**Product**
A wood-burning fireplace insert: a closed stove that goes into an existing open masonry fireplace and vents up its chimney.

**Who and why**
Homeowners whose open fireplace wastes most of its heat. They want to see the fire, heat the room, and keep a fire in overnight.

**Must fit**
- Clear masonry openings from 762 wide x 610 high x 457 mm deep, up to 914 wide x 711 mm high. The gap round the insert must be hidden.
- Hearths vary: allow at least 40 mm of choice in how deep the insert sits.
- A round 6 in (152 mm) stainless chimney liner.
- An earthed 115 V household outlet.
- No more than 350 mm in front of the masonry, door shut.

**Fire**
- Takes 450 mm logs.
- Burns 8 hours on one load at its lowest setting.
- Smoke below 2.5 g/h on cordwood (US EPA limit). Safety to UL 1482.
- Clear view of the fire, at least 350 x 180 mm, that stays clean in normal use.

**Heat to the room**
- Moves at least 180 m3/h of warmed room air, starting by itself once the stove is warm. Room air must never mix with smoke.

**Use and service**
- Door opens at least 110 degrees and shuts tight with no more than 60 N at the handle.
- Burn rate set by one control, under 40 N, that stays where it is put.
- Ash falling from the door is caught. Whatever catches it bears 100 N at its edge and lifts off by hand.
- The chimney is swept through the door, without tools and without moving the insert.

**Business**
- 2,000 a year.
- Complete mass at most 200 kg.
- Factory cost at most US$1,000; tooling at most US$50,000.

## Design

**What the opening leaves for the fire**

The smallest opening sets the body and the log sets the firebox. I leave 512 mm across the narrowest part of the fire chamber for a 450 mm log. Air channels of 43 mm and 5 mm walls on each side bring the firebox to 608 mm. Side gaps of 36.5 mm and a 1.5 mm jacket make 684 mm, and the levelling nuts make 722 mm, against 762 mm available.

The body reaches 400 mm behind the masonry face, and the firebox stands 128 mm in front of it. That gives a chamber of about 526 x 414 x 299 mm, or 65 litres. At 112 kg of wood per cubic metre a load is 7.3 kg. At 15 MJ/kg and an assumed 75% efficiency, that is 2.9 kW for 8 hours.

**Where the blower can go**

A blower with 86 mm scrolls behind the body needs 486 mm of depth, and the smallest opening has 457 mm. Beside the body it needs 808 mm of width, and there is 762 mm. So it goes in front, under the door, in a housing 128 mm deep with the ash shelf above it. It blows through a tunnel under the firebox floor; the air rises behind the firebox and returns to the room over the top plate.

Nine inlet slots of 137 x 11 mm and a side grille give 14,800 mm2, so 204 m3/h enters at about 3.8 m/s. A bought thermal switch, sprung against the firebox front, closes at 43 C and starts the blower.

**Keeping three airs apart**

Smoke stays inside continuous welds. The fire's own air comes down the side gaps into two rooms under the floor, one on each side of the blower's tunnel. The back and the top plate part the side gaps from the blower's air. They stop 1.5 mm short of the jacket on each side, because a 339 mm half width grows 1.2 mm over 300 K. The small leak that remains does not touch smoke.

**Burning the smoke**

A catalyst would meet the smoke limit, but it costs money and wears out. The cost aim favours preheated air through drilled tubes. Four stainless tubes carry 95 holes, 902 mm2 in all, under a ceramic fibre baffle. Two floor ports of 27 x 27 mm feed them with 1,458 mm2, so the holes do the metering.

Primary air passes a 59 x 33 mm port at the front right, climbs a riser, and comes down behind the glass through a slot about 7 mm wide to keep the glass clean. A steel damper slides 32 mm under the port and leaves 3 mm open, about 9%, for the overnight burn. A 15 N spring holds its setting. With friction of 0.3 on two faces the rod needs about 9 N.

**Plate for the box, iron for the door**

A cast firebox would need a pattern for every wall and cemented joints between them. Laser-cut, bent and MIG-welded S235 needs fixtures only. The walls are 5 mm, the floor 6 mm and the top plate 8 mm. Bends have an inside radius of at least one thickness. Loose firebricks, 32 mm thick, line the box and can be carried in separately; they take 34 kg off the lift.

The door goes the other way. It needs an arched rope groove, a glass seat and hinge knuckles, and a welded door would need channels bent to that arch. One sand casting in grey iron gives all three, for the price of a pattern, 2 degrees of draft and a few machined seats. A second casting covers its front, screwed on from inside.

**Shutting on the rope**

The rope is 12.7 mm thick and its groove floor stops 9.5 mm from the firebox, a 25% squeeze. The handle turns a latch behind the front plate. Its 8 degree ramp, 30 mm long, rises 4.2 mm and so covers the 3.2 mm of squeeze. Two 1 mm shims sit in front of the latch; moving one behind it takes up a settled rope. The hinges are plain pins in lugs, so the door lifts off, but they have no adjustment.

**Hiding the gap**

A one-piece faceplate would throw away its middle, 666 x 561 mm, which is 45% of the sheet. Three 1.2 mm panels bolted along diagonal seams avoid that. An aluminium trim, one extrusion die for all three bars, covers the edges. The faceplate hangs on a slotted sheet that slides 51 mm under the jacket's top.

**Processes and bought parts**

At 2,000 a year the tooling budget rules out stamping dies. Jacket, panels, shelf and blower housing are laser-cut, bent and painted DC01. Pins, spindle and grip are turned. Glass ceramic, rope, bricks, baffle, blower, switch, speed control and fasteners are bought.

**Order of assembly**

1. Weld base, duct walls, floor, sides, sill, header and back. Add risers, brick retainers, deflector, channels, top, collar, lugs and jacket. Paint.
2. Fit the damper through a hand hole in the right side, then the corner panels and jacket top.
3. Lay the bricks. Pass the two rear tubes, the baffle and the two front tubes in through the door opening, and drop in the cotters.
4. Build and hang the door. With it standing open, fit the latch on the end of its spindle.
5. Fit the faceplate, hook on the blower housing and clip in the shelf.

**Check against the brief**

- Smallest opening: met; the body is 722 wide, 573 high (about 591 over the brackets that hold the liner) and 400 mm deep, against 762 x 610 x 457 mm.
- Largest opening: met; the faceplate is 1118 x 737 mm and covers 914 x 711 mm.
- Depth setting: met, 51 mm where 40 mm is asked; at its end the body needs 451 mm of the 457 mm depth.
- Liner: met, with a 154 mm bore for the 152 mm liner.
- Outlet: met, with a 115 V blower and an earthed plug.
- Projection: met, about 295 mm to the end of the handle, with 350 mm allowed.
- Logs: met, 512 mm at the narrowest for 450 mm. They go in end first: from the opposite bricks to the edge of the 412 mm opening is 469 mm.
- Eight-hour burn, smoke limit, UL 1482 and clean glass: to be tested.
- View: met, 412 mm wide and just over 200 mm high at its sides, above the 350 x 180 mm needed.
- Room air: to be tested; 204 m3/h is the blower's rating, not the flow in its ducts. The automatic start is also to be tested on a hot stove, and the welds that keep smoke out of the room air are to be leak-tested.
- Door angle: met, over 160 degrees before the handle nears the brickwork; the brief wants 110.
- Handle force: to be tested. With the middle of the grip 75 mm from the spindle's axis I estimate 40 N with the ramp greased and 90 N on dry steel, and grease won't last so near the fire. So the grip's middle stands 120 mm from the axis, which gives 90 x 75 / 120 = 56 N dry. The rod is bent by 60 degrees, because with 45 degrees this handle would reach 354 mm in front of the masonry. It hangs 30 degrees from upright, so that the faceplate passes over it with 10 mm to spare. The 56 N rests on my estimate, so the pull is to be measured on a hot, dry latch.
- Air control: about 9 N by calculation; to be tested hot and dusty.
- Ash shelf: it lifts off by hand. It is 581 mm wide under the 412 mm opening and reaches 145 mm out, so ash from the sill lands on it. With 100 N at a front corner one bracket sees 104 N x 132 mm / 101 mm3 = 136 MPa, below the 235 MPa yield. The sheet between the brackets is to be tested.
- Sweeping: to be tested. The front tubes and baffle come out by hand, but the 508 mm baffle passes 512 mm between the retainers, which is tight. If it jams, the board must be made narrower.
- Mass: met, about 175 kg of the 200 kg limit.
- Cost: not costed. Tubes instead of a catalyst, no stamping dies, split panels and a single trim die serve it, but parts and labour have still to be priced against US$1,000.
- Tooling: not costed either; the casting patterns, trim die and welding fixtures need quotes that together stay within US$50,000.

One weakness and one danger remain open. The faceplate relies on the masonry behind it: standing free, I estimate that it bends under about 12 N at its top. The slotted sheet and the flange bolted to it must be made stiffer before release. The levelling bolts stand too close to the jacket for a socket and are turned by hand or with pliers while the load is eased. If the insert slips then, it can crush fingers, so before release the bolts must be made to turn under the full load with the hands clear of the insert, in the smallest opening too. That need is missed: a drive has still to be worked out that reaches the bolts from the front, 283 mm or more behind the masonry face, through a side gap of 39 mm. The model doesn't have it yet.

design.py (build123d, millimetres) builds the pieces and their assembly, and ends with product, the parts list, where each made piece names the folder of its shop programs. Its other words: bodies: what moves as one, the first standing still; joins: how the copies of a body hold; joints: a tree, each at 0 in the pose drawn; holds_by: the pair that keeps a setting, or hand, or load; stops: copies that meet at the end of a range; cables: drawn only; order: each copy with the way it comes from, and how far; show: about six seconds of the product at work; comes_out: pulls right out; beside: lies by the product; carries: the load of its use; yearly: how many are made in a year; spec: the ratings, loads, sizes and flows of such a product. Part 1 of 2:

FILE: design.py
"""Wood-burning fireplace insert: a welded, brick-lined firebox in an air jacket, with a glazed iron door, a blower and a faceplate."""

from itertools import pairwise
from math import asin, cos, degrees, radians, sin, sqrt, tan

from build123d import *


# Firebox. The hearth is z = 0, the front of the firebox y = 0.
PLATE, DUCT, SHEET, PANEL = 5, 3, 1.5, 1.2  # thicknesses
BASE_T, FLOOR_T, TOP_T, LUG_T, LATCH_T, WASH_T = 4, 6, 8, 12, 8, 4
WELD = 4  # leg of the fillets
BOX_X, BOX_Y, BOX_R = 304, 508, 6  # half width, depth, inside radius of the front corners
WALL_X, BACK_Y = BOX_X - PLATE, 498  # inside faces
FLOOR_Z, TOP_Z = 100, 535  # undersides
BED_Z, WALL_H = FLOOR_Z + FLOOR_T, TOP_Z - BASE_T
SEAM_X = 223
MOUTH_X, MOUTH_Z, MOUTH_H, MOUTH_ARCH = 206, 190, 223, 22  # loading opening
TUNNEL_X, TUNNEL_Z = 170, 88  # the blower's way under the floor
TOP_X, LIP_Y, LIP_ANGLE, LIP_MID, LIP_END = 330, -7, 12, 52, 28
FLUE_Y, FLUE_D, FLUE_H = 357, 154, 30  # takes a 6 in liner
BRICK_L, BRICK_W, BRICK_T, BRICK_GAP, BRICK_TILT = 229, 114, 32, 1, 26  # 9 x 4.5 x 1.25 in firebrick
CUT_W, FRONT_L, SHORT_L = 57, 216, 171  # sawn bricks
BRICK_SIZES = {"Firebrick": (BRICK_W, BRICK_L), "Cut firebrick": (CUT_W, BRICK_L), "Front firebrick": (BRICK_W, FRONT_L), "Front cut firebrick": (CUT_W, FRONT_L),
               "Short firebrick": (BRICK_W, SHORT_L)}
LINING_X, LINING_Y = WALL_X - BRICK_T, BACK_Y - BRICK_T
BRICK_Z = BED_Z + BRICK_L
RETAINER_L, RETAINER_Y, RETAINER_Z, RETAINER_LIP = 340, 257, BRICK_Z + 19, 27  # the bricks tilt in under it

# Combustion air
RISER_X, RISER_Y, RISER_Z, WASH_Z, WASH_KNEE, WASH_LIP, WASH_GAP = 228, 48, 460, 512, 452, 428, 7
PROTECTOR_L, BLANKET_T, PROTECTOR_STUDS = 390, 6, [(-150, 26), (150, 26)]
CHANNEL_X, CHANNEL_Y, CHANNEL_Z, CHANNEL_H, BAFFLE_STOP = 256, 176, 395, 65, 20
RETAINER_W = WALL_X - CHANNEL_X  # flush with the air channels, so that the baffle tilts down between the retainers
TUBE_D, TUBE_WALL, TUBE_L, TUBE_X, TUBE_Z, TUBE_YS = 25, 1.5, 542, -5, 425, (205, 260, 315, 425)  # the rear two alone carry the baffle
JETS = {"Front tube": (30, 3.7), "Second tube": (30, 3.5), "Third tube": (20, 3.25), "Rear tube": (15, 3.25)}  # count, diameter
JET_SPAN, JET_DIP, LOCK_W, LOCK_SIDE, LOCK_TURN = 462, 15, 6, 4, 40
COTTER_X, COTTER_YS = -272, [y + 1 for y in TUBE_YS]
LOCK_X = -CHANNEL_X - DUCT / 2 - TUBE_X
BAFFLE = (508, 318, 32)
PORT_X, PORT_Y, STROKE = (234, 293), (11, 44), 32
DAMPER_X, DAMPER_Y, DAMPER_T = (228, 297), (46, 135), 3
GUIDE_X, GUIDE_Y, GUIDE_T, STUD_FOOT, SPACER_D, SPACER_L = 262, 84, 2, 7.5, 8, 15
SPRING_D, SPRING_WIRE, SPRING_COILS, SPRING_FREE, SPRING_L = 11, 1, 4, 18, SPACER_L + 1 - DAMPER_T - GUIDE_T  # presses with 15 N
HAND_Y, HAND_Z, INTAKE, INTAKE_PITCH = (26, 124), (12, 84), (14, 28, 70), 100
ROD_X, ROD_Z, ROD_D, ROD_L, ROD_THREAD = 284, 55, 6, 209, 26
KNOB_Y, KNOB_L, KNOB_D, KNOB_NECK, KNOB_HOLD = -51, 29, 22, 10, 14

# Door. Heights are from DOOR_Z; an outline is (half width, bottom, crown, corner radius).
DOOR_Z, ARCH_R = 292, 900
OVERLAY, OVERLAY_WINDOW = (263, -149.5, 189, 24), (220.5, -111, 142, 9)
DOOR, WINDOW, CAST_GAP = (256, -142.5, 182, 17), (206, -97, 131, 6), 2
GLASS, ROPE = (217, -105, 144, 12), (245, -132, 171.5, 18)
DOOR_BACK, FIELD_Y, GROOVE_Y, SEAT_Y, DOOR_FRONT, OVERLAY_BACK, OVERLAY_FRONT = -3, -8, -9.5, -17, -22, -4, -34
OVERLAY_R, DRAFT, ROPE_D, GLASS_T, TAPE_T, TAPE_SQUEEZE, TAPE_EDGE, FRAME_T = 20, 2, 12.7, 5, 1.5, 1, 2.5, 1
OVERLAY_SCREWS = [(x, z) for x in (-228, 228) for z in (-90, 85)]
CLIP_XS, CLIP_OUT = (-150, 0, 150), 8
HINGE_X, HINGE_ZS, KNUCKLE_R, KNUCKLE_H, ARM_X, PAD_D, PAD_H = 276, (82.5, -82.5), 13, 33, 240, 16, 1.5
PIN_D, PIN_TIGHT, PIN_PLAY, PIN_HEAD_D, PIN_HEAD_H, PIN_L, LUG_W, LUG_HOLE = 8, 0.02, 0.1, 12, 2.5, 48, 20, 8.2
PIN_HOLD, LUG_MOUTH, SWING = 30, 11, 185
LATCH_X, LATCH_Z, LATCH_FREE, LATCH_TURN = -230, 4, 90, 100  # the latch passes its notch from 75 degrees to its stop
SPINDLE_D, SPINDLE_BORE, HEAD_D, HEAD_L, SOCKET = 10, 10.2, 16, 16, 8
SHIM_T, END_FLOAT, STUB_D, STUB_L, RELIEF_D, RELIEF_W = 1, 0.3, 8, 13, 6.2, 2  # a shim moved behind the latch tightens a settled rope
BOSS_Y, JOURNAL_L = PLATE - 2 * SHIM_T - END_FLOAT, PLATE + LATCH_T - DOOR_FRONT
KEY_D, KEYWAY_DEPTH, KEYWAY_L, HUB_KEYWAY_W, HUB_KEYWAY_R = 3, 1.8, 12, 3.1, 6.4
HUB_R, TONGUE_L, FLAG_X, HEEL_X, FLAG_Z, RAMP, RAMP_L, NOTCH_Z = 8, 42, 19, 17, 14, 8, 30, (-24, 26)
CRANK_Y, CRANK, CRANK_R, HANG, REACH = -62, 60, 15, 30, 89  # the faceplate's opening passes over the grip
GRIP_D, GRIP_L, GRIP_HOLD, GRIP_WEB, GRIP_R, GRIP_RECESS = 26, 100, 70, 6, 3, 13

# Jacket and corner panels
JACKET_X, JACKET_Y, JACKET_BACK, JACKET_H = 342, 128, 528, 563
JACKET_IN = JACKET_X - SHEET
HEAT_GAP = 1.5  # the back and the top plate grow into it when they are hot
LID_SCREWS = [(x, y) for x in (-333, 333) for y in (165, 491)]
LID_STUDS, BRACKET_R = [(-56, 287), (56, 287)], 112
KIT_X, KIT_YS = -420, (180, 220, 260)  # the liner's brackets come loose, for the installer
KNOCKOUT_Y, KNOCKOUT_Z, KNOCKOUT_L, KNOCKOUT_H = 282, 47, 120, 60  # fresh-air inlet
LEVEL_Y, LEVEL_L, LEVEL_NUT, LEVEL_FLATS = 411, 50, 18, 19
LEVEL_X = JACKET_X + LEVEL_FLATS / 2
CORNER_X, CORNER_Y, CORNER_Z, CORNER_H, CORNER_SLOT_Z = 325, 23, 269.5, 527, 230
CORNER_SCREW_Y, CORNER_SCREW_ZS = 140, (-170, 170)
PILOT, CLEAR = 3.3, 4.5  # for 4.2 mm tapping screws

# Faceplate
FACE_X, FACE_H, FACE_Y, FACE_SLOPE, OPEN_X, OPEN_Z = 559, 737, 96.5, 3, 333, JACKET_H - SHEET
TRIM_W, TRIM_D, TRIM_BAND, TRIM_LIP, TRIM_BACK, TRIM_T = 29, 35, 7, 13.2, 15, 1.6
TRIM_Y, RIB_Y = JACKET_Y - TRIM_D, 7
GROOVE_ZS, GROOVE_W, GROOVE_DEPTH = (18, 26, 34, 42), 3, 0.6
KEYSTONE_Y, KEYSTONE_LOW, KEYSTONE_HIGH, KEYSTONE_H = 91.5, 54, 100, 145.5
CORD_X = 372
BOLT_XS, BOLT_Y, BOLT_D, BOLT_SQUARE, BOLT_NECK, BOLT_WASHER = (-270, -90, 90, 270), 112, 6.35, 7, 3.15, 1.6  # for 1/4 in carriage bolts
STUD_XS, STUD_Y, ADJUST = (-180, 180), 142, 51
ANGLE_L, ANGLE_IN, SET_SCREWS = 70, 2.2, [(-14.5, -50), (-50, -14.5)]
INNER = Vector(OPEN_X, FACE_Y, OPEN_Z)
OUTER = Vector(FACE_X - 3, FACE_Y + (FACE_X - 3 - OPEN_X) * tan(radians(FACE_SLOPE)), FACE_H - 2)
DIAGONAL = (OUTER - INNER).normalized()
SEAM_END = INNER + DIAGONAL * 255

# Ash shelf and blower
SHELF_X, SHELF_Y, SHELF_Z, SHELF_H, SHELF_SLOPE, SHELF_R = 290.5, -145, 112, 29, 20, 12
INSET, INSET_Y, BADGE, RIVET_XS, BRACKET_X = (459, 78), -67, (104, 16, 3), (-44, 44), 269
INLAY_YS, INLAY_H, EAR_H, SHELF_TILT = (-120, -14), 13, 5, 8
COVER_X, COVER_Y, COVER_Z, COVER_TOP = 265, -128, 2, 96
VENT, VENT_PITCH, VENT_Z = (137, 11), (165, 22), 40
GRILLE, GRILLE_PITCH, GRILLE_SLOTS, GRILLE_AT = (3, 42), 6.5, 12, (-74, 55)
HOOK_Z, HOOK_DROP = 58, 7
COVER_SCREWS, SIDE_SCREW = [(x, -40) for x in (-220, 0, 220)], (-13, 66)
FAN_X, FAN_Y, FAN_Z, SCROLL_D, SCROLL_W, OUTLET_Z, OUTLET_H = 100, -58, 49, 86, 84, 28, 36
FAN_WALL = -PANEL - FAN_Y
FAN_SCREWS = [(x, z) for x in (-152, 152) for z in (22, 70)]
CONTROL_Y, CONTROL_Z, CORD_Y, CORD_Z, FUSE, PLUG = -88, 50, -95, 18, (-42, 52), (-302, -26, 13.5)
SWITCH_X, SWITCH_Z, SWITCH_PITCH, EARTH, BOND = -200, 72, 24, (-210, CORD_Y), (-30, 16)
LEAF_T, LEAF_W, LEAF_Y, LEAF_FREE, LEAF_RIVETS = 0.6, 36, -4.5, 4, [(-10, -11), (10, -11)]
TAB, SLEEVE, CONTROL_PEG = (0.8, 6.3, 9), (4.5, 9, 20), 12  # 6.3 mm push-on terminals

X, Y, Z = Vector(1, 0, 0), Vector(0, 1, 0), Vector(0, 0, 1)
CUT = Mode.SUBTRACT
UP = (Align.CENTER, Align.CENTER, Align.MIN)
DOWN = (Align.CENTER, Align.CENTER, Align.MAX)


def at_y(y):
    """A sketch plane seen from the room; it extrudes towards the room."""
    return Plane.XZ.offset(-y)


def rect(x0, y0, x1, y1, r=0, mode=Mode.ADD):
    with Locations(((x0 + x1) / 2, (y0 + y1) / 2)):
        size = abs(x1 - x0), abs(y1 - y0)
        RectangleRounded(*size, r, mode=mode) if r else Rectangle(*size, mode=mode)


def circles(places, d, mode=CUT):
    with Locations(*places):
        Circle(d / 2, mode=mode)


def drilled(plane, places, d, depth):
    """Blind holes with their drill points, into the face that looks along the plane's normal."""
    with Locations(plane), Locations(*places):
        Cylinder(d / 2, depth, align=DOWN, mode=CUT)
        with Locations((0, 0, -depth)):
            Cone(0, d / 2, d / 2 / tan(radians(59)), align=DOWN, mode=CUT)


def section(points, t, r=0):
    """The section of a bent sheet, t thick to the left of the points, with inside radius r (one thickness if left out)."""
    near, r = [Vector(p) for p in points], r or t
    lefts = [Z.cross(b - a).normalized() for a, b in pairwise(near)]
    far = [p + (m + n) * (t / (1 + m.dot(n))) for p, m, n in zip(near, lefts[:1] + lefts, lefts + lefts[-1:])]
    turns_left = [m.cross(n).Z > 0 for m, n in pairwise(lefts)]
    with BuildSketch() as cut:
        with BuildLine():
            FilletPolyline(near, radius=[r + t * left for left in turns_left])
            FilletPolyline(far, radius=[r + t * (not left) for left in turns_left])
            Line(near[0], far[0])
            Line(near[-1], far[-1])
        make_face()
    return cut.sketch


def flange(face, a, b, toward, length, t):
    """An edge flange with its reliefs, from a to b on the outside of a sheet. The face's origin lies within the sheet, its normal points inward."""
    a, b = Vector(a), Vector(b)
    if (b - a).cross(face.z_dir).dot(a - face.origin) < 0:
        a, b = b, a
    across = Plane(b, x_dir=(b - a).cross(face.z_dir), z_dir=a - b)
    way = Vector(toward.dot(across.x_dir), toward.dot(across.y_dir)).normalized()
    with BuildSketch(across.offset(-3 * t)) as relief:
        rect(-3 * t, -t, t, 2 * t)
    extrude(relief.sketch, (b - a).length + 6 * t, dir=a - b, mode=CUT)
    extrude(across * section([(-3 * t, 0), (0, 0), way * length], t), (b - a).length, dir=a - b)


def arch(outline, inset=0):
    half, bottom, crown, corner = outline
    with BuildSketch() as shape:
        circles([(0, crown - ARCH_R)], 2 * (ARCH_R - inset), Mode.ADD)
        rect(inset - half, bottom + inset, half - inset, crown + 10, mode=Mode.INTERSECT)
        fillet(shape.vertices(), corner - inset)
    return shape.face()


def raised(outline, inset, y0, y1, taper=0, mode=Mode.ADD):
    """Extrudes an arched outline from y0 to y1, narrowing by the taper."""
    face = at_y(y0) * arch(outline, inset)
    extrude(face if face.normal_at().Y * (y1 - y0) > 0 else -face, abs(y1 - y0), taper=taper, mode=mode)


# Firebox


def make_base():
    with BuildPart() as base:
        with BuildSketch() as plan:
            rect(-CORNER_X, 0, CORNER_X, JACKET_Y)
            fillet(plan.vertices().group_by(Axis.Y)[0], CORNER_Y)
            rect(-JACKET_IN, JACKET_Y, JACKET_IN, JACKET_BACK - SHEET)
            fillet(plan.vertices().group_by(Axis.Y)[-1], 3)
        extrude(amount=BASE_T)
        for x in (-JACKET_IN, JACKET_IN):  # ears behind the levelling nuts
            flange(Plane((0, LEVEL_Y, 0)), (x, LEVEL_Y - 30, 0), (x, LEVEL_Y + 30, 0), Z, 32, BASE_T)
    return base.part


def make_duct_wall():
    """Parts the blower's tunnel from the rooms that feed the fire"""
    with BuildPart() as wall:
        Box(DUCT, BACK_Y - PLATE, FLOOR_Z - BASE_T, align=(Align.CENTER, Align.MIN, Align.MIN))
    return wall.part


def make_floor():
    with BuildPart() as floor:
        with BuildSketch() as plan:
            rect(-WALL_X, PLATE, WALL_X, BACK_Y)
            fillet(plan.vertices().group_by(Axis.Y)[0], BOX_R + 0.5)
            rect(PORT_X[0], PORT_Y[0], PORT_X[1], PORT_Y[1], 3, CUT)  # primary air
            for side in (-1, 1):
                rect(side * (LINING_X + 5), LINING_Y + 5, side * WALL_X, BACK_Y, mode=CUT)  # secondary air
        extrude(amount=FLOOR_T)
    return floor.part


def firebox_side(side):
    z = DOOR_Z + LATCH_Z - BASE_T
    with BuildPart() as wall:
        with BuildSketch():
            add(section([(side * MOUTH_X, 0), (side * BOX_X, 0), (side * BOX_X, BACK_Y)][::side], PLATE, BOX_R))
        extrude(amount=WALL_H)
        with BuildSketch(Plane.XZ):
            rect(0, 0, side * SEAM_X, MOUTH_Z - BASE_T)  # the sill and the header are let in here
            rect(0, MOUTH_Z + MOUTH_H - BASE_T, side * SEAM_X, WALL_H)
            with Locations((side * (COVER_X - PANEL / 2), HOOK_Z + 10 - BASE_T)):
                Rectangle(PLATE, 20)  # for the blower's hook
            if side < 0:
                rect(LATCH_X - HUB_R - 2, z + NOTCH_Z[0], 0, z + NOTCH_Z[1], 6)  # lets the latch in
            else:
                circles([(ROD_X, ROD_Z - BASE_T)], ROD_D + 0.5, Mode.ADD)
        extrude(amount=-PLATE, mode=CUT)
        with BuildSketch(Plane.YZ):
            with Locations((KNOCKOUT_Y, KNOCKOUT_Z - BASE_T)):
                RectangleRounded(KNOCKOUT_L, KNOCKOUT_H, 8)  # combustion air inlet
            if side > 0:
                rect(HAND_Y[0], HAND_Z[0] - BASE_T, HAND_Y[1], HAND_Z[1] - BASE_T, 8)  # inlet and hand hole of the damper, behind the corner panel
        extrude(amount=side * BOX_X, mode=CUT)
    return wall.part


def make_left_side():
    return firebox_side(-1)


def make_right_side():
    return firebox_side(1)


def make_sill():
    with BuildPart() as sill:
        with BuildSketch(Plane.XZ):
            rect(-SEAM_X, 0, SEAM_X, MOUTH_Z - BASE_T)
            rect(-TUNNEL_X, -10, TUNNEL_X, TUNNEL_Z - BASE_T, 5, CUT)
        extrude(amount=-PLATE)
    return sill.part


def make_header():
    r = (MOUTH_X**2 + MOUTH_ARCH**2) / (2 * MOUTH_ARCH)
    with BuildPart() as header:
        with BuildSketch(Plane.XZ):
            rect(-SEAM_X, 0, SEAM_X, TOP_Z - MOUTH_Z - MOUTH_H)
            circles([(0, MOUTH_ARCH - r)], 2 * r)
        extrude(amount=-PLATE)
    return header.part


def make_back():
    """Reaches almost to the jacket, and so keeps the blower's air out of the side gaps, which feed the fire"""
    with BuildPart() as back:
        with BuildSketch(Plane.XZ):
            rect(HEAT_GAP - JACKET_IN, 0, JACKET_IN - HEAT_GAP, WALL_H)
            rect(-TUNNEL_X, -10, TUNNEL_X, TUNNEL_Z - BASE_T, 5, CUT)
        extrude(amount=-PLATE)
    return back.part


def make_top_plate():
    lip = Plane((0, LIP_Y, TOP_T), x_dir=X, z_dir=Z.rotate(Axis.X, LIP_ANGLE))
    tip = lip.from_local_coords((0, -LIP_MID))
    r = (TOP_X**2 + (LIP_MID - LIP_END) ** 2) / (2 * (LIP_MID - LIP_END))
    with BuildPart() as top:
        with BuildSketch(Plane.YZ):
            add(section([(BOX_Y, TOP_T), (LIP_Y, TOP_T), (tip.Y, tip.Z)], TOP_T, 2 * TOP_T))
        extrude(amount=TOP_X, both=True)
        with BuildSketch(mode=Mode.PRIVATE) as bow:
            circles([(0, r - LIP_MID + 0.2)], 2 * r, Mode.ADD)
            rect(-TOP_X, -LIP_MID, TOP_X, 0, mode=Mode.INTERSECT)
            fillet(bow.vertices().filter_by(lambda v: v.Y < -1), 12)
        with BuildSketch(lip):
            rect(-TOP_X, -LIP_MID, TOP_X, -10)
            add(bow.sketch, mode=CUT)
        extrude(amount=-TOP_T, mode=CUT)
        with BuildSketch():
            rect(HEAT_GAP - JACKET_IN, JACKET_Y, JACKET_IN - HEAT_GAP, BOX_Y)  # roofs the side gaps within the jacket
        extrude(amount=TOP_T)
        with BuildSketch():
            with Locations((0, FLUE_Y)):
                Circle(FLUE_D / 2 - 2)
                with PolarLocations(FLUE_D / 2, 3, 90):
                    RectangleRounded(18, 20, 3, mode=CUT)  # the liner stands on three tabs
        extrude(amount=TOP_T, mode=CUT)
    return top.part


def ring(outside, bore, height):
    with BuildPart() as part:
        with BuildSketch():
            Circle(outside / 2)
            Circle(bore / 2, mode=CUT)
        extrude(amount=height)
    return part.part


def make_flue_collar():
    return ring(FLUE_D + 2 * DUCT, FLUE_D, FLUE_H)


def make_hinge_lug():
    with BuildPart() as lug:
        with BuildSketch() as plan:
            rect(-LUG_W / 2, -LUG_W / 2, LUG_W / 2, -SEAT_Y)
            fillet(plan.vertices().group_by(Axis.Y)[0], 7)
            Circle(LUG_HOLE / 2, mode=CUT)
        extrude(amount=-LUG_T)
        Cone(0, LUG_MOUTH / 2, LUG_MOUTH / 2, align=DOWN, mode=CUT)  # leads the pin in
    return lug.part


def make_latch_keeper():
    """Stops the latch when shut (upright bar) and when open (tip of the lower bar)"""
    tip, dip = 22, radians(LATCH_TURN - 90)
    with BuildPart() as keeper:
        with BuildSketch(Plane.XZ):
            rect(-FLAG_X - 14, -38, -FLAG_X, TONGUE_L)
            rect(-FLAG_X, -38, tip, -(HEEL_X + tip * sin(dip)) / cos(dip))
        extrude(amount=-LATCH_T)
    return keeper.part


def make_shelf_bracket():
    """The inlay's rear ear slides under the horn; its front ear then drops into the notch"""
    front, rear = INLAY_YS
    floor, horn = -INLAY_H - 1, EAR_H - INLAY_H + 0.5
    with BuildPart() as bracket:
        with BuildSketch(Plane.YZ):
            Polygon((0, -25), (0, -2.5), (rear - 10, -2.5), (rear - 10, 0), (front - 6, 0), (front - 6, -21), (rear - 30, -25), align=None)
            rect(rear - 17, floor, rear - 10, 0, mode=CUT)
            rect(rear - 17, floor, rear + 1, horn, mode=CUT)
            rect(front - 0.7, floor, front + 5, 0, mode=CUT)
        extrude(amount=PLATE / 2, both=True)
    return bracket.part


def make_brick_retainer():
    with BuildPart() as retainer:
        with BuildSketch(Plane.YZ):
            add(section([(0, 0), (-RETAINER_W, 0), (-RETAINER_W, -RETAINER_LIP)], DUCT))
        extrude(amount=RETAINER_L / 2, both=True)
    return retainer.part




def make_front_riser():
    with BuildPart() as riser:
        with BuildSketch():
            add(section([(WALL_X - RISER_X, RISER_Y), (0, RISER_Y), (0, PLATE)], DUCT))
        extrude(amount=RISER_Z - BED_Z)
    return riser.part


def make_rear_riser():
    with BuildPart() as riser:
        with BuildSketch():
            add(section([(-BRICK_T, 0), (-BRICK_T, -BRICK_T), (0, -BRICK_T)], DUCT))
        extrude(amount=CHANNEL_Z - BED_Z)
    return riser.part


def make_air_deflector():
    with BuildPart() as deflector:
        with BuildSketch(Plane.YZ):
            add(section([(PLATE + WASH_GAP + 2, WASH_LIP - WASH_Z), (RISER_Y, WASH_KNEE - WASH_Z), (RISER_Y, 0), (PLATE, 0)], WASH_T))
        extrude(amount=WALL_X, both=True)
        with BuildSketch():
            Polygon((-WALL_X, PLATE), (BOX_R - WALL_X, PLATE), (-WALL_X, PLATE + BOX_R), align=None)  # clears the firebox's corner
            mirror(about=Plane.YZ)
        extrude(amount=-WASH_T, mode=CUT)
        with BuildSketch(at_y(RISER_Y)):
            rect(RISER_X, -WASH_Z, WALL_X, RISER_Z - WASH_Z)  # the riser comes in from below
        extrude(amount=RISER_Y, mode=CUT)
    return deflector.part


def make_insulation():
    with BuildPart() as blanket:
        with BuildSketch():
            rect(2 - PROTECTOR_L / 2, PLATE + 2, PROTECTOR_L / 2 - 2, RISER_Y - 2)
            circles(PROTECTOR_STUDS, 7)
        extrude(amount=BLANKET_T)
    return blanket.part

def make_protector():
    """Drops over two studs on the deflector, and lifts off by hand."""
    with BuildPart() as protector:
        with BuildSketch(Plane.YZ):
            add(section([(RISER_Y + PANEL, -32), (RISER_Y + PANEL, BLANKET_T + PANEL), (PLATE + 2, BLANKET_T + PANEL)], PANEL))
        extrude(amount=PROTECTOR_L / 2, both=True)
        with BuildSketch(Plane.XY.offset(BLANKET_T)):
            circles(PROTECTOR_STUDS, 9, Mode.ADD)
        extrude(amount=PANEL, mode=CUT)
    return protector.part

def air_channel(side):
    depth = side * (WALL_X - CHANNEL_X)
    with BuildPart() as channel:
        with BuildSketch(at_y(BACK_Y)):
            add(section([(depth, CHANNEL_H), (0, CHANNEL_H), (0, 0), (depth, 0)][::side], DUCT))
        extrude(amount=BACK_Y - CHANNEL_Y)
        with BuildSketch(Plane.YZ):
            with Locations(*[(y, TUBE_Z - CHANNEL_Z) for y in TUBE_YS]):
                Circle(TUBE_D / 2 + (0.25 if side < 0 else 0.5))  # on the right, room to tilt the tube out
                if side < 0:
                    with PolarLocations(TUBE_D / 2 + 1.5, 1, 90 + JET_DIP + LOCK_TURN / 2):
                        Rectangle(8, LOCK_W - 1, mode=CUT)  # key of the tube's twist lock
        extrude(amount=side * DUCT, mode=CUT)
        if side < 0:
            with BuildSketch(Plane.XY.offset(CHANNEL_H)):
                circles([(COTTER_X + CHANNEL_X, y) for y in COTTER_YS], 4.2, Mode.ADD)
            extrude(amount=-DUCT, mode=CUT)
        with BuildSketch():
            rect(side * (LINING_X + 6 - CHANNEL_X), LINING_Y + 5, depth, BACK_Y)  # over the rear riser
        extrude(amount=DUCT, mode=CUT)
    return channel.part


def make_left_channel():
    return air_channel(-1)


def make_right_channel():
    return air_channel(1)


def make_channel_cap():
    """Its ear keeps the baffle against the back."""
    with BuildPart() as cap:
        with BuildSketch(Plane.XZ):
            rect(0, 0, WALL_X - CHANNEL_X, CHANNEL_H)
            rect(-BAFFLE_STOP, CHANNEL_H - BAFFLE_STOP, 0, CHANNEL_H)
        extrude(amount=DUCT / 2, both=True)
    return cap.part


def air_tube(name):
    count, d = JETS[name]
    with BuildPart() as tube:
        with BuildSketch(Plane.ZY):
            Circle(TUBE_D / 2)
            Circle(TUBE_D / 2 - TUBE_WALL, mode=CUT)
        extrude(amount=TUBE_L / 2, both=True)
        with BuildSketch():
            with GridLocations(JET_SPAN / (count - 1), 0, count, 1):
                Circle(d / 2)
        extrude(amount=TUBE_D, mode=CUT)
        with BuildSketch(Plane.XZ):  # twist lock; once it is turned home, a cotter drops into its open leg
            SlotArc(Edge.make_line((-TUBE_L / 2, -LOCK_SIDE), (LOCK_X, -LOCK_SIDE)), LOCK_W)
            SlotArc(Edge.make_line((LOCK_X, -LOCK_SIDE), (LOCK_X, LOCK_SIDE)), LOCK_W)
        extrude(amount=-TUBE_D, mode=CUT)
    return tube.part


def make_front_tube():
    return air_tube("Front tube")


def make_second_tube():
    return air_tube("Second tube")


def make_third_tube():
    return air_tube("Third tube")


def make_rear_tube():
    return air_tube("Rear tube")


def make_damper():
    with BuildPart() as damper:
        with BuildSketch(Plane.YZ.offset(DAMPER_X[0])):
            add(section([(DAMPER_Y[1], ROD_Z - 12 - FLOOR_Z), (DAMPER_Y[1], 0), (DAMPER_Y[0], 0)], DAMPER_T))
        extrude(amount=DAMPER_X[1] - DAMPER_X[0])
        with BuildSketch():
            with Locations((GUIDE_X, GUIDE_Y + STROKE / 2)):
                SlotOverall(STROKE + SPACER_D, SPACER_D + 0.6, rotation=90)  # its ends are the stops
        extrude(amount=-DAMPER_T, mode=CUT)
        with BuildSketch(at_y(DAMPER_Y[1])):
            circles([(ROD_X, ROD_Z - FLOOR_Z)], 6.6, Mode.ADD)
        extrude(amount=DAMPER_T, mode=CUT)
    return damper.part


def make_damper_guide():
    """The spring presses it on the damper; its end lies along the firebox's side, which keeps it from turning."""
    with BuildPart() as guide:
        with BuildSketch():
            Rectangle(2 * (WALL_X - GUIDE_X - 0.5), 30)
            Circle(SPACER_D / 2 + 0.2, mode=CUT)
        extrude(amount=GUIDE_T)
    return guide.part


def make_damper_spring():
    return ring(SPRING_D, SPRING_D - 2 * SPRING_WIRE, SPRING_L)


def make_air_rod():
    with BuildPart() as rod:
        Cylinder(ROD_D / 2, ROD_L, align=UP)  # M6 at both ends
        chamfer(rod.edges().filter_by(GeomType.CIRCLE), 0.5)
    return rod.part


def make_air_knob():
    with BuildPart() as knob:
        with BuildSketch(Plane.XZ):
            Polygon((0, 0), (KNOB_NECK / 2, 0), (KNOB_D / 2, 4 - KNOB_L), (KNOB_D / 2, 1 - KNOB_L), (KNOB_D / 2 - 1, -KNOB_L), (0, -KNOB_L), align=None)
        revolve(axis=Axis.Z)
        Cylinder(3, KNOB_HOLD + 2, align=DOWN, mode=CUT)  # M6
        drilled(Plane.XY, [(0, 0)], 5, KNOB_HOLD + 6)
    return knob.part


# Door


def clip_places():
    """The six glass clips: x and height of the screw, and the turn that points the clip at the pane."""
    r = ARCH_R + CLIP_OUT
    return [(x, GLASS[1] - CLIP_OUT, 0) for x in CLIP_XS] + [(x, round(GLASS[2] - ARCH_R + sqrt(r * r - x * x), 1), 180 - degrees(asin(x / r))) for x in CLIP_XS]


def door_casting(stock=0):
    """The door before it is drilled; it parts at SEAT_Y. Stock lies on the boss and on the hinge pads."""
    with BuildPart() as door:
        raised(DOOR, 0, SEAT_Y, DOOR_BACK, DRAFT)
        raised(DOOR, 0, SEAT_Y, DOOR_FRONT, 45)
        raised(ROPE, -6.5, GROOVE_Y, 0, -DRAFT, CUT)  # rope groove
        raised(ROPE, 6.5, GROOVE_Y, DOOR_BACK, DRAFT)
        fillet(door.faces().filter_by(Plane.XZ).filter_by_position(Axis.Y, GROOVE_Y - 0.1, GROOVE_Y + 0.1).edges(), 4)
        raised(ROPE, 10.7, FIELD_Y, 0, -DRAFT, CUT)
        raised(GLASS, -TAPE_EDGE, SEAT_Y, 0, -DRAFT, CUT)  # glass seat
        raised(WINDOW, 0, SEAT_Y, OVERLAY_FRONT, -3 * DRAFT, CUT)
        for y in (FIELD_Y, SEAT_Y):
            fillet(door.faces().filter_by(Plane.XZ).filter_by_position(Axis.Y, y - 0.1, y + 0.1)[0].outer_wire().edges(), 2)
        with BuildSketch(at_y(FIELD_Y)):
            circles([(LATCH_X, LATCH_Z)], 16, Mode.ADD)
        extrude(amount=FIELD_Y - BOSS_Y - stock, taper=DRAFT)
        for z in HINGE_ZS:
            with BuildPart(mode=Mode.PRIVATE) as knuckle:
                with BuildSketch(at_y(SEAT_Y)):
                    rect(ARM_X, z - KNUCKLE_H / 2, HINGE_X + 2 * KNUCKLE_R, z + KNUCKLE_H / 2)
                extrude(amount=KNUCKLE_R, taper=DRAFT, both=True)
                with BuildSketch(Plane.XY.offset(z)):
                    circles([(HINGE_X, SEAT_Y)], 2 * KNUCKLE_R, Mode.ADD)
                    rect(ARM_X, SEAT_Y - KNUCKLE_R + 1, HINGE_X, SEAT_Y)
                    rect(DOOR[0] - 2, SEAT_Y, HINGE_X, FIELD_Y)
                extrude(amount=KNUCKLE_H, both=True, mode=Mode.INTERSECT)
            add(knuckle.part)
            with Locations((HINGE_X, SEAT_Y, z)):
                Cylinder(PAD_D / 2, KNUCKLE_H / 2 + PAD_H, align=DOWN)  # stands on the lug
                if stock:
                    with Locations((0, 0, -KNUCKLE_H / 2 - PAD_H)):
                        Cone(0, PAD_D / 2, stock, align=DOWN)
    return door.part


def make_door():
    clips = [(-x, z) for x, z, _ in clip_places()]
    field = Plane((0, FIELD_Y, 0), x_dir=-X, z_dir=Y)
    with BuildPart() as door:
        add(door_casting())
        with BuildSketch(Plane.XZ):
            circles([(LATCH_X, LATCH_Z)], SPINDLE_BORE, Mode.ADD)
            circles(OVERLAY_SCREWS, CLEAR, Mode.ADD)
        extrude(amount=-DOOR_FRONT, both=True, mode=CUT)
        with Locations(field), Locations(*clips):
            Cylinder(2, 8, align=DOWN, mode=CUT)  # M4
        drilled(field, clips, 3.3, 10.5)
        with Locations((HINGE_X, SEAT_Y)):
            Cylinder(PIN_D / 2, 4 * HINGE_ZS[0], mode=CUT)
    return door.part


def overlay_pocket():
    """The room for the door in the back of the overlay"""
    with BuildPart() as pocket:
        raised(DOOR, -CAST_GAP, SEAT_Y, DOOR_FRONT, 45)
        raised(DOOR, -CAST_GAP, SEAT_Y, OVERLAY_BACK, -DRAFT)
    return pocket.part


def overlay_casting():
    with BuildPart() as overlay:
        raised(OVERLAY, 0, OVERLAY_BACK, OVERLAY_FRONT, DRAFT)
        fillet(overlay.edges().group_by(Axis.Y)[0], OVERLAY_R)
        add(overlay_pocket(), mode=CUT)
        raised(OVERLAY_WINDOW, 4, DOOR_FRONT, OVERLAY_FRONT - 1, -18, CUT)
        with BuildSketch(at_y(OVERLAY_BACK)):
            for z in HINGE_ZS:
                rect(ARM_X - CAST_GAP, z - KNUCKLE_H / 2 - CAST_GAP, HINGE_X + 20, z + KNUCKLE_H / 2 + CAST_GAP, 2)
            rect(LATCH_X - 11, LATCH_Z - 13, -WINDOW[0] + 10, LATCH_Z + 13, 3)
        extrude(amount=OVERLAY_BACK - OVERLAY_FRONT + 1, taper=-DRAFT, mode=CUT)
    return overlay.part


def make_overlay():
    back = Plane((0, DOOR_FRONT, 0), x_dir=-X, z_dir=Y)
    with BuildPart() as overlay:
        add(overlay_casting())
        with Locations(back), Locations(*OVERLAY_SCREWS):
            Cylinder(2, 7.2, align=DOWN, mode=CUT)  # M4
        drilled(back, OVERLAY_SCREWS, 3.3, 9)
    return overlay.part


def make_glass():
    with BuildPart() as glass:
        raised(GLASS, 0, SEAT_Y + TAPE_T, SEAT_Y + TAPE_T + GLASS_T)
    return glass.part


def make_glass_tape():
    """Its front leg is drawn free, into the seat; its back leg as the frames squeeze it"""
    with BuildPart() as tape:
        raised(GLASS, -TAPE_EDGE, SEAT_Y - TAPE_SQUEEZE, FIELD_Y - FRAME_T)
        fillet(tape.edges().group_by(Axis.Y)[0], 2)
        raised(GLASS, 7, DOOR_FRONT, FIELD_Y, mode=CUT)
        add(make_glass(), mode=CUT)
    return tape.part


def make_glass_frame():
    with BuildPart() as frame:
        with BuildSketch(Plane.XZ):
            add(arch(GLASS, -0.5))  # 2 clear of the cast seat
            add(arch(GLASS, 9), mode=CUT)
            rect(1, -DOOR_Z, HINGE_X, DOOR_Z, mode=Mode.INTERSECT)
        extrude(amount=FRAME_T / 2, both=True)
    return frame.part


def make_glass_clip():
    with BuildPart() as clip:
        with BuildSketch(Plane.XZ):
            rect(-9.5, -6, 9.5, 16, 2)
            Circle(CLEAR / 2, mode=CUT)
        extrude(amount=-SHEET)
    return clip.part


def make_rope():
    path = (at_y(GROOVE_Y + ROPE_D / 2) * arch(ROPE)).outer_wire()
    with BuildPart() as rope:
        with BuildSketch(path.location_at(0)):
            Circle(ROPE_D / 2)
        sweep(path=path)
    return rope.part


def make_hinge_pin():
    with BuildPart() as pin:
        Cylinder(PIN_HEAD_D / 2, PIN_HEAD_H, align=UP)
        Cylinder((PIN_D + PIN_TIGHT) / 2, PIN_HOLD, align=DOWN)  # knurled
        Cylinder((PIN_D - PIN_PLAY) / 2, PIN_L, align=DOWN)
        chamfer([pin.edges().sort_by(Axis.Z)[k] for k in (0, -1)], 1)
    return pin.part


def make_spindle():
    with BuildPart() as spindle:
        Cylinder(HEAD_D / 2, HEAD_L, align=DOWN)
        Cylinder(SPINDLE_D / 2, JOURNAL_L, align=UP)  # the nut is tightened on its shoulder
        Cylinder(RELIEF_D / 2, JOURNAL_L + RELIEF_W, align=UP)
        with Locations((0, 0, JOURNAL_L + RELIEF_W)):
            Cylinder(STUB_D / 2, STUB_L - RELIEF_W, align=UP)  # M8
        chamfer([spindle.edges().sort_by(Axis.Z)[k] for k in (0, -1)], 1)
        with Locations((0, 0, -HEAD_L)):
            Cylinder(SPINDLE_BORE / 2, SOCKET, align=UP, mode=CUT)
        with BuildSketch(Plane.YZ.offset(SPINDLE_D / 2)):
            SlotArc(Edge.make_line((0, JOURNAL_L + KEY_D / 2 - KEYWAY_L), (0, JOURNAL_L)), KEY_D)
        extrude(amount=-KEYWAY_DEPTH, mode=CUT)
    return spindle.part


def make_handle_rod():
    """Its origin is the corner of the crank; the short leg points up z."""
    way = Vector(sin(radians(CRANK)), 0, -cos(radians(CRANK)))
    end = Plane(way * (REACH + GRIP_HOLD), z_dir=way)
    with BuildPart() as rod:
        with BuildLine() as path:
            FilletPolyline((0, 0, DOOR_FRONT - HEAD_L + SOCKET - CRANK_Y), (0, 0, 0), end.origin, radius=CRANK_R)
        with BuildSketch(end):
            Circle(SPINDLE_D / 2)
        sweep(path=path.line)
        with Locations(end):
            Cylinder(3, 12, align=DOWN, mode=CUT)  # M6
        drilled(end, [(0, 0)], 5, 16)
    return rod.part


def make_grip():
    with BuildPart() as grip:
        Cylinder(GRIP_D / 2, GRIP_L, align=UP)
        fillet(grip.edges().filter_by(GeomType.CIRCLE), GRIP_R)
        Hole(3.3)
        Cylinder(SPINDLE_BORE / 2, GRIP_HOLD, align=UP, mode=CUT)
        with Locations((0, 0, GRIP_HOLD + GRIP_WEB)):
            Cylinder(GRIP_RECESS / 2, GRIP_L, align=UP, mode=CUT)
    return grip.part


def make_latch():
    """The face z = LATCH_T bears behind the front plate; the ramp draws the door in over 50 degrees of the handle"""
    with BuildPart() as latch:
        with BuildSketch() as plan:
            rect(-HUB_R, 0, HUB_R, TONGUE_L)
            rect(-FLAG_X, FLAG_Z, HEEL_X, TONGUE_L)
            fillet(plan.vertices().filter_by(lambda v: v.Y > 1), 3)
            Circle(HUB_R)
            Circle(SPINDLE_BORE / 2, mode=CUT)
            rect(-HUB_KEYWAY_W / 2, 0, HUB_KEYWAY_W / 2, HUB_KEYWAY_R, mode=CUT)
        extrude(amount=LATCH_T)
        with BuildSketch(at_y(FLAG_Z - 3)):
            Polygon((-FLAG_X, LATCH_T), (-FLAG_X, LATCH_T - RAMP_L * tan(radians(RAMP))), (RAMP_L - FLAG_X, LATCH_T), align=None)
        extrude(amount=-TONGUE_L, mode=CUT)
    return latch.part


# Jacket


def make_jacket():
    height = JACKET_H - SHEET
    with BuildPart() as jacket:
        with BuildSketch():
            add(section([(JACKET_X, JACKET_Y), (JACKET_X, JACKET_BACK), (-JACKET_X, JACKET_BACK), (-JACKET_X, JACKET_Y)], SHEET))
        extrude(amount=height)
        for side in (-1, 1):
            x = side * JACKET_X
            flange(Plane((x, FLUE_Y, TOP_Z), z_dir=-side * X), (x, JACKET_Y, height), (x, JACKET_BACK - 30, height), -side * X, 16, SHEET)
        with BuildSketch(Plane.YZ):
            with Locations((KNOCKOUT_Y, KNOCKOUT_Z)):
                Rectangle(KNOCKOUT_L + 4, KNOCKOUT_H + 4)
                Rectangle(KNOCKOUT_L, KNOCKOUT_H, mode=CUT)
                with GridLocations(KNOCKOUT_L / 2, 0, 2, 1):
                    Rectangle(3, 2 * KNOCKOUT_H, mode=CUT)  # four tabs hold the knock-out
                with GridLocations(KNOCKOUT_L + 30, 44, 2, 2):
                    Circle(PILOT / 2)
            circles([(CORNER_SCREW_Y, CORNER_Z + z) for z in CORNER_SCREW_ZS], CLEAR, Mode.ADD)
        extrude(amount=JACKET_X, both=True, mode=CUT)
        with BuildSketch(Plane.XY.offset(height)):
            circles(LID_SCREWS, PILOT, Mode.ADD)
        extrude(amount=-SHEET, mode=CUT)
    return jacket.part


def make_jacket_top():
    with BuildPart() as lid:
        with BuildSketch():
            rect(-JACKET_X, JACKET_Y, JACKET_X, JACKET_BACK, 3)
            circles(LID_SCREWS, CLEAR)
            circles(LID_STUDS, 7.5)
            with Locations((0, FLUE_Y)):
                Circle(FLUE_D / 2 + DUCT + 1, mode=CUT)
                with PolarLocations(BRACKET_R, 3, 180, 270):
                    Circle(PILOT / 2, mode=CUT)  # for the liner brackets
        extrude(amount=-SHEET)
    return lid.part


def make_liner_bracket():
    """Its long leg is screwed to the jacket's top; its short leg leans in over the collar and is screwed to the liner"""
    heel, rise = BRACKET_R - FLUE_D / 2 - 7, 28
    lean = Plane((heel, 0, 0), x_dir=Y, z_dir=(rise, 0, -8))
    with BuildPart() as bracket:
        with BuildSketch(Plane.XZ):
            add(section([(-10, 0), (heel, 0), (heel + 8, rise)], PANEL))
        extrude(amount=10, both=True)
        with BuildSketch():
            SlotOverall(10, CLEAR)
        extrude(amount=PANEL, mode=CUT)
        with BuildSketch(lean):
            circles([(0, rise - 5)], CLEAR, Mode.ADD)
        extrude(amount=-PANEL, mode=CUT)
    return bracket.part


def make_corner_panel():
    step, tail = JACKET_Y - 6, JACKET_IN
    with BuildPart() as panel:
        with BuildSketch():
            add(section([(BOX_X + 0.5, CORNER_Y), (CORNER_X, CORNER_Y), (CORNER_X, step), (tail, step), (tail, CORNER_SCREW_Y + 12)], PANEL))
        extrude(amount=CORNER_H / 2, both=True)
        with Locations(*[(CORNER_X, CORNER_Y, z) for z in (-CORNER_SLOT_Z, CORNER_SLOT_Z)]), Locations((0, 0, -11), (0, 0, 0), (0, 0, 11)):
            Box(30, 30, 5, mode=CUT)
        with Locations(*[(CORNER_X, step, k * INTAKE_PITCH) for k in range(-2, 3)]):
            Box(*INTAKE, mode=CUT)  # room air for the fire, behind the faceplate's edge
        with BuildSketch(Plane.YZ.offset(tail)):
            circles([(CORNER_SCREW_Y, z) for z in CORNER_SCREW_ZS], PILOT, Mode.ADD)
        extrude(amount=-PANEL, mode=CUT)
    return panel.part


# Faceplate


def handed(point, side):
    return Vector(side * point.X, point.Y, point.Z)


def seam_bolts(side):
    """The bolts' places between the flanges of a diagonal seam, z towards the top panel"""
    along = handed(DIAGONAL, side)
    across = along.cross(Y).normalized() * side
    return [Plane(handed(INNER, side) + along * s + across.cross(along) * side * 11, x_dir=along, z_dir=across).location for s in (50, 200)]


def flat_panel(corners):
    """A flat sheet behind its corners; returns its front face's plane."""
    face = Face(Wire.make_polygon(corners))
    normal = face.normal_at() if face.normal_at().Y > 0 else -face.normal_at()
    extrude(face, PANEL, dir=normal)
    return Plane(face.center(), z_dir=normal)


def seam_flange(face, side):
    flange(face, handed(INNER + DIAGONAL * 3 * PANEL, side), handed(SEAM_END - DIAGONAL * 3 * PANEL, side), Y, 19, PANEL)
    with Locations(*seam_bolts(side)):
        Box(BOLT_SQUARE, BOLT_SQUARE, 3 * PANEL, mode=CUT)


def side_panel(side):
    inner, outer, end = (handed(p, side) for p in (INNER, OUTER, SEAM_END))
    foot, toe, shoulder = inner - Z * inner.Z, outer - Z * outer.Z, outer - Z * 40
    with BuildPart() as panel:
        face = flat_panel([foot, toe, shoulder, end, inner])
        flange(face, foot, inner - Z * 3 * PANEL, Y, 18, PANEL)
        flange(face, toe, shoulder - Z * 3 * PANEL, Y, JACKET_Y - TRIM_T - OUTER.Y, PANEL)
        seam_flange(face, side)
        with Locations(Plane(foot + (toe - foot).normalized() * (CORD_X - OPEN_X), z_dir=face.z_dir)):
            Cylinder(10, 3 * PANEL, mode=CUT)  # for the cord
    return panel.part


def make_left_panel():
    return side_panel(-1)


def make_right_panel():
    return side_panel(1)


def make_top_panel():
    shoulder, relief = OUTER - X * 65, X * 3 * PANEL
    right = [INNER, SEAM_END, shoulder]
    with BuildPart() as panel:
        face = flat_panel(right + [handed(p, -1) for p in reversed(right)])
        flange(face, INNER - relief, handed(INNER - relief, -1), Y, 28, PANEL)
        flange(face, shoulder - relief, handed(shoulder - relief, -1), Y, JACKET_Y - TRIM_T - OUTER.Y, PANEL)
        for side in (-1, 1):
            seam_flange(face, side)
        with Locations(*[(x, BOLT_Y, OPEN_Z) for x in BOLT_XS]):
            Box(BOLT_SQUARE, BOLT_SQUARE, 3 * PANEL, mode=CUT)
    return panel.part

def make_keystone():
    edge, lean = Vector(KEYSTONE_HIGH - KEYSTONE_LOW, 0, KEYSTONE_H), Vector(0, OUTER.Y - INNER.Y, OUTER.Z - INNER.Z)
    with BuildPart(mode=Mode.PRIVATE) as form:
        Box(4 * KEYSTONE_HIGH, TRIM_D, KEYSTONE_H, align=(Align.CENTER, Align.MIN, Align.MIN))
        for side in (-1, 1):
            split(bisect_by=Plane((side * KEYSTONE_LOW, 0, 0), z_dir=handed(edge.cross(X + Y), side)))
        fillet(form.faces().sort_by(Axis.Y)[0].edges().filter_by(Axis.X, reverse=True), 2 * PANEL)
        split(bisect_by=Plane((0, FACE_Y - KEYSTONE_Y - 0.9, 0), z_dir=X.cross(lean)))
    with BuildPart() as keystone:
        add(Solid.thicken(Shell(form.faces().filter_by(lambda f: f.normal_at().Y < -0.1)), -PANEL))
    return keystone.part

def make_extension():
    """Slides in under the jacket's top, where a spanner reaches its nuts through the warm-air gap"""
    reach = ADJUST + 16
    with BuildPart() as extension:
        with BuildSketch():
            rect(-320, BOLT_Y - 10, 320, STUD_Y + reach, 4)
            with Locations(*[(x, BOLT_Y) for x in BOLT_XS]):
                Rectangle(BOLT_SQUARE, BOLT_SQUARE, mode=CUT)
            with Locations(*[(x, STUD_Y + reach) for x in STUD_XS]):
                SlotOverall(2 * reach + STUD_FOOT, STUD_FOOT + 2, rotation=90, mode=CUT)
                Rectangle(20, 20, rotation=45, mode=CUT)  # leads the stud in
        extrude(amount=-PANEL)
    return extension.part


def trim_section():
    """Inward from the outer face, and back from the front; two ribs hold the corner bracket"""
    t, w, rib = TRIM_T, TRIM_W, RIB_Y
    return [(0, 0), (TRIM_BAND, 0), (TRIM_BAND, 1), (w, 1), (w, TRIM_LIP), (w - t, TRIM_LIP), (w - t, rib + t), (w - 5, rib + t), (w - 5, rib), (w - t, rib), (w - t, 3),
            (t, 3), (t, rib), (5, rib), (5, rib + t), (t, rib + t), (t, TRIM_D - t), (TRIM_BACK, TRIM_D - t), (TRIM_BACK, TRIM_D), (0, TRIM_D)]


def trim(hand, length, foot):
    """Runs up z and reaches inward along hand * x; mitred, or square and grooved at a foot."""
    with BuildPart() as bar:
        with BuildSketch():
            Polygon(*[(hand * u, y) for u, y in trim_section()][::hand], align=None)
        extrude(amount=length)
        split(bisect_by=Plane((0, 0, length), z_dir=(hand, 0, 1)), keep=Keep.BOTTOM)
        if foot:
            with BuildSketch(at_y(1)):
                for z in GROOVE_ZS:
                    SlotArc(Edge.make_line((hand * (TRIM_BAND + 2), z), (hand * TRIM_W, z)), GROOVE_W)
            extrude(amount=-GROOVE_DEPTH, mode=CUT)
            with Locations(*[(hand * TRIM_W, 0, z) for z in GROOVE_ZS]):
                Box(2 * GROOVE_DEPTH, 2 * TRIM_LIP, GROOVE_W, mode=CUT)
        else:
            split(bisect_by=Plane((0, 0, 0), z_dir=(hand, 0, -1)), keep=Keep.BOTTOM)
    return bar.part


def make_left_trim():
    return trim(1, FACE_H, True)


def make_right_trim():
    return trim(-1, FACE_H, True)


def make_top_trim():
    return trim(1, 2 * FACE_X, False)


def make_trim_bracket():
    with BuildPart() as bracket:
        with BuildSketch(Plane.XZ):
            rect(-ANGLE_L, -ANGLE_L, -ANGLE_IN, -ANGLE_IN, 2)
            rect(-2 * ANGLE_L, -2 * ANGLE_L, ANGLE_IN - TRIM_W, ANGLE_IN - TRIM_W, mode=CUT)
            circles(SET_SCREWS, 3)  # M3
        extrude(amount=DUCT)
    return bracket.part


# Ash shelf and blower housing

SKIRT = Plane((0, SHELF_Y, -SHELF_H), x_dir=X, z_dir=(-Y).rotate(Axis.X, -SHELF_SLOPE))
BADGE_AT = SKIRT.location * Pos(0, BADGE[1] / 2 + 0.5)


def make_ash_shelf():
    with BuildPart(mode=Mode.PRIVATE) as form:
        with BuildSketch(Plane.XY.offset(-SHELF_H)):
            rect(-SHELF_X, SHELF_Y, SHELF_X, -SHELF_Y)
        extrude(amount=SHELF_H, taper=SHELF_SLOPE)
        fillet(form.edges().group_by(Axis.Z)[-1], SHELF_R)
        split(bisect_by=at_y(-2))
    skin = Shell(form.faces().filter_by(lambda f: f.normal_at().Z > 0.1))
    reach = SHELF_H * tan(radians(SHELF_SLOPE)) + SHELF_R * tan(radians(45 - SHELF_SLOPE / 2)) + SHEET / 2
    drop = SHELF_R * (1 - sin(radians(SHELF_SLOPE))) + SHEET / 2
    for side in (-1, 1):  # the mitres and the side bends' reliefs are drawn as bent; they are then welded shut and dressed
        corner = Pos(side * SHELF_X, SHELF_Y)
        skin -= corner * Rot(0, 0, -45 * side) * Box(2 * sqrt(2) * reach, 2.2, 3 * SHELF_H)
        skin -= corner * extrude(Polygon((0, 0), (0, reach), (-side * reach, reach), align=None), drop, both=True)
    with BuildPart() as shelf:
        add(Solid.thicken(skin, -SHEET))
        with Locations((0, INSET_Y)):
            Box(*INSET, 3 * SHEET, mode=CUT)
        with Locations(BADGE_AT), Locations(*[(x, 0) for x in RIVET_XS]):
            Cylinder(PILOT / 2, 3 * SHEET, mode=CUT)
    return shelf.part


def make_shelf_inlay():
    """A channel that lies between the brackets; the ears of its flanges clip into them"""
    front, rear = INLAY_YS
    with BuildPart() as inlay:
        with BuildSketch(Plane.YZ):
            add(section([(rear, -INLAY_H), (rear, 0), (front, 0), (front, -INLAY_H)], SHEET))
        extrude(amount=BRACKET_X - PLATE / 2 - 1, both=True)
        with BuildSketch(at_y(rear), at_y(front + SHEET)):
            rect(-BRACKET_X - 6, -INLAY_H, BRACKET_X + 6, EAR_H - INLAY_H)
        extrude(amount=SHEET)
    return inlay.part


def make_badge():
    with BuildPart() as badge:
        with BuildSketch():
            RectangleRounded(*BADGE[:2], 5)
            circles([(x, 0) for x in RIVET_XS], 3.6)
        extrude(amount=BADGE[2])
    return badge.part


def make_blower_cover():
    front, relief = Plane((0, COVER_Y, FAN_Z), z_dir=Y), 3 * PANEL
    with BuildPart() as cover:
        with BuildSketch(at_y(COVER_Y)):
            rect(-COVER_X, COVER_Z, COVER_X, COVER_TOP)
            with Locations((0, VENT_Z)), GridLocations(*VENT_PITCH, 3, 3):
                SlotOverall(*VENT, mode=CUT)
        extrude(amount=-PANEL)
        flange(front, (relief - COVER_X, COVER_Y, COVER_TOP), (COVER_X - relief, COVER_Y, COVER_TOP), Y, -COVER_Y, PANEL)
        for side in (-1, 1):
            flange(front, (side * COVER_X, COVER_Y, COVER_Z), (side * COVER_X, COVER_Y, COVER_TOP - relief), Y, -COVER_Y, PANEL)
            with BuildSketch(Plane.YZ.offset(side * COVER_X)):  # hook; its 1 : 5 wedge draws the housing to the firebox
                with Locations((PLATE, HOOK_Z)):
                    Polygon((-PLATE, 2), (-0.4, 2), (1.2, -6), (9, -6), (9, 12), (-PLATE, 12), align=None)
            extrude(amount=-side * PANEL)
        with BuildSketch(Plane.YZ):
            rect(-WELD - 2, HOOK_Z + 16, 0, COVER_TOP - relief)  # clears the welds of the shelf brackets
            circles([SIDE_SCREW], CLEAR, Mode.ADD)
        extrude(amount=COVER_X, both=True, mode=CUT)
        with BuildSketch(Plane.YZ.offset(COVER_X)):
            with Locations(GRILLE_AT), GridLocations(GRILLE_PITCH, 0, GRILLE_SLOTS, 1):
                Rectangle(*GRILLE)
        extrude(amount=-PANEL, mode=CUT)
        with BuildSketch(Plane.YZ.offset(-COVER_X)):  # cord, fuse and speed control, each keyed against turning
            circles([(CORD_Y, CORD_Z)], 14, Mode.ADD)
            rect(CORD_Y - 7, CORD_Z - 6.3, CORD_Y + 7, CORD_Z + 6.3, mode=Mode.INTERSECT)
            circles([FUSE], 12.5, Mode.ADD)
            rect(FUSE[0] + 5.4, FUSE[1] - 7, FUSE[0] + 7, FUSE[1] + 7, mode=CUT)
            circles([(CONTROL_Y, CONTROL_Z)], 10.5, Mode.ADD)
            circles([(CONTROL_Y + CONTROL_PEG, CONTROL_Z)], 3.4, Mode.ADD)
        extrude(amount=PANEL, mode=CUT)
        with BuildSketch(Plane.XY.offset(COVER_TOP)):
            circles(COVER_SCREWS, CLEAR, Mode.ADD)
        extrude(amount=-PANEL, mode=CUT)
    return cover.part


def make_blower_tray():
    """Screwed to the cover's top and to both its sides; its back lies on the firebox, round the tunnel"""
    top, end, relief = COVER_TOP - PANEL, COVER_X - PANEL, 3 * PANEL
    with BuildPart() as tray:
        with BuildSketch(Plane.YZ):
            add(section([(COVER_Y + 2, COVER_Z), (0, COVER_Z), (0, top), (-50, top)], PANEL))
        extrude(amount=end - relief, both=True)
        for x in (-end, end):
            flange(Plane((0, 0, FAN_Z), z_dir=-Y), (x, 0, COVER_Z + relief), (x, 0, top - relief), -Y, 22, PANEL)
        with BuildSketch(Plane.YZ):
            circles([SIDE_SCREW], PILOT, Mode.ADD)
        extrude(amount=end, both=True, mode=CUT)
        with BuildSketch(Plane.XZ):
            with Locations((-FAN_X, OUTLET_Z), (FAN_X, OUTLET_Z)), GridLocations(0, OUTLET_H / 3, 1, 3):
                RectangleRounded(SCROLL_W - 2, OUTLET_H / 3 - 2.5, 2)  # outlets with finger bars
            circles(FAN_SCREWS, CLEAR, Mode.ADD)
            with Locations((SWITCH_X, SWITCH_Z)):
                SlotOverall(LEAF_W, 20)
        extrude(amount=PANEL, mode=CUT)
        with BuildSketch(Plane.XY.offset(top)):
            circles(COVER_SCREWS, PILOT, Mode.ADD)
        extrude(amount=-PANEL, mode=CUT)
        with BuildSketch(Plane.XY.offset(COVER_Z)):
            circles([(SWITCH_X + x, y) for x, y in LEAF_RIVETS], PILOT, Mode.ADD)
        extrude(amount=PANEL, mode=CUT)
    return tray.part


def make_spring_bracket():
    """Bent further than it sits: it presses the thermal switch on the firebox with 5 N"""
    foot, back = COVER_Z + PANEL, LEAF_Y - LEAF_T
    with BuildPart() as leaf:
        with BuildSketch(Plane.YZ):
            add(section([(back, SWITCH_Z + 14), (back, SWITCH_Z - 18), (-26, foot), (-5, foot)], LEAF_T, 2.5))
        extrude(amount=LEAF_W / 2, both=True)
        with BuildSketch(at_y(LEAF_Y)):
            circles([(0, SWITCH_Z)], 16.5, Mode.ADD)
            circles([(s * SWITCH_PITCH / 2, SWITCH_Z) for s in (-1, 1)], PILOT, Mode.ADD)
        extrude(amount=LEAF_T, mode=CUT)
        with BuildSketch(Plane.XY.offset(foot)):
            circles(LEAF_RIVETS, PILOT, Mode.ADD)
        extrude(amount=LEAF_T, mode=CUT)
    return leaf.part


# Bought parts


def block(*size, align=UP):
    with BuildPart() as part:
        Box(*size, align=align)
    return part.part


def screw(d, length, head_d, head_h):
    with BuildPart() as part:
        Cylinder(head_d / 2, head_h, align=UP)
        fillet(part.edges().sort_by(Axis.Z)[-1], head_h / 2)
        Cylinder(d / 2, length, align=DOWN)
    return part.part


def make_levelling_bolt():
    with BuildPart() as bolt:
        Box(13, 13, 12, align=UP)
        Cylinder(8.5, 12, align=UP, mode=Mode.INTERSECT)
        Cylinder(6, LEVEL_L, align=DOWN)
    return bolt.part


def nut(d, across, height):
    with BuildPart() as part:
        with BuildSketch():
            RegularPolygon(across / 2, 6, major_radius=False)
            Circle(d / 2, mode=CUT)
        extrude(amount=height)
    return part.part
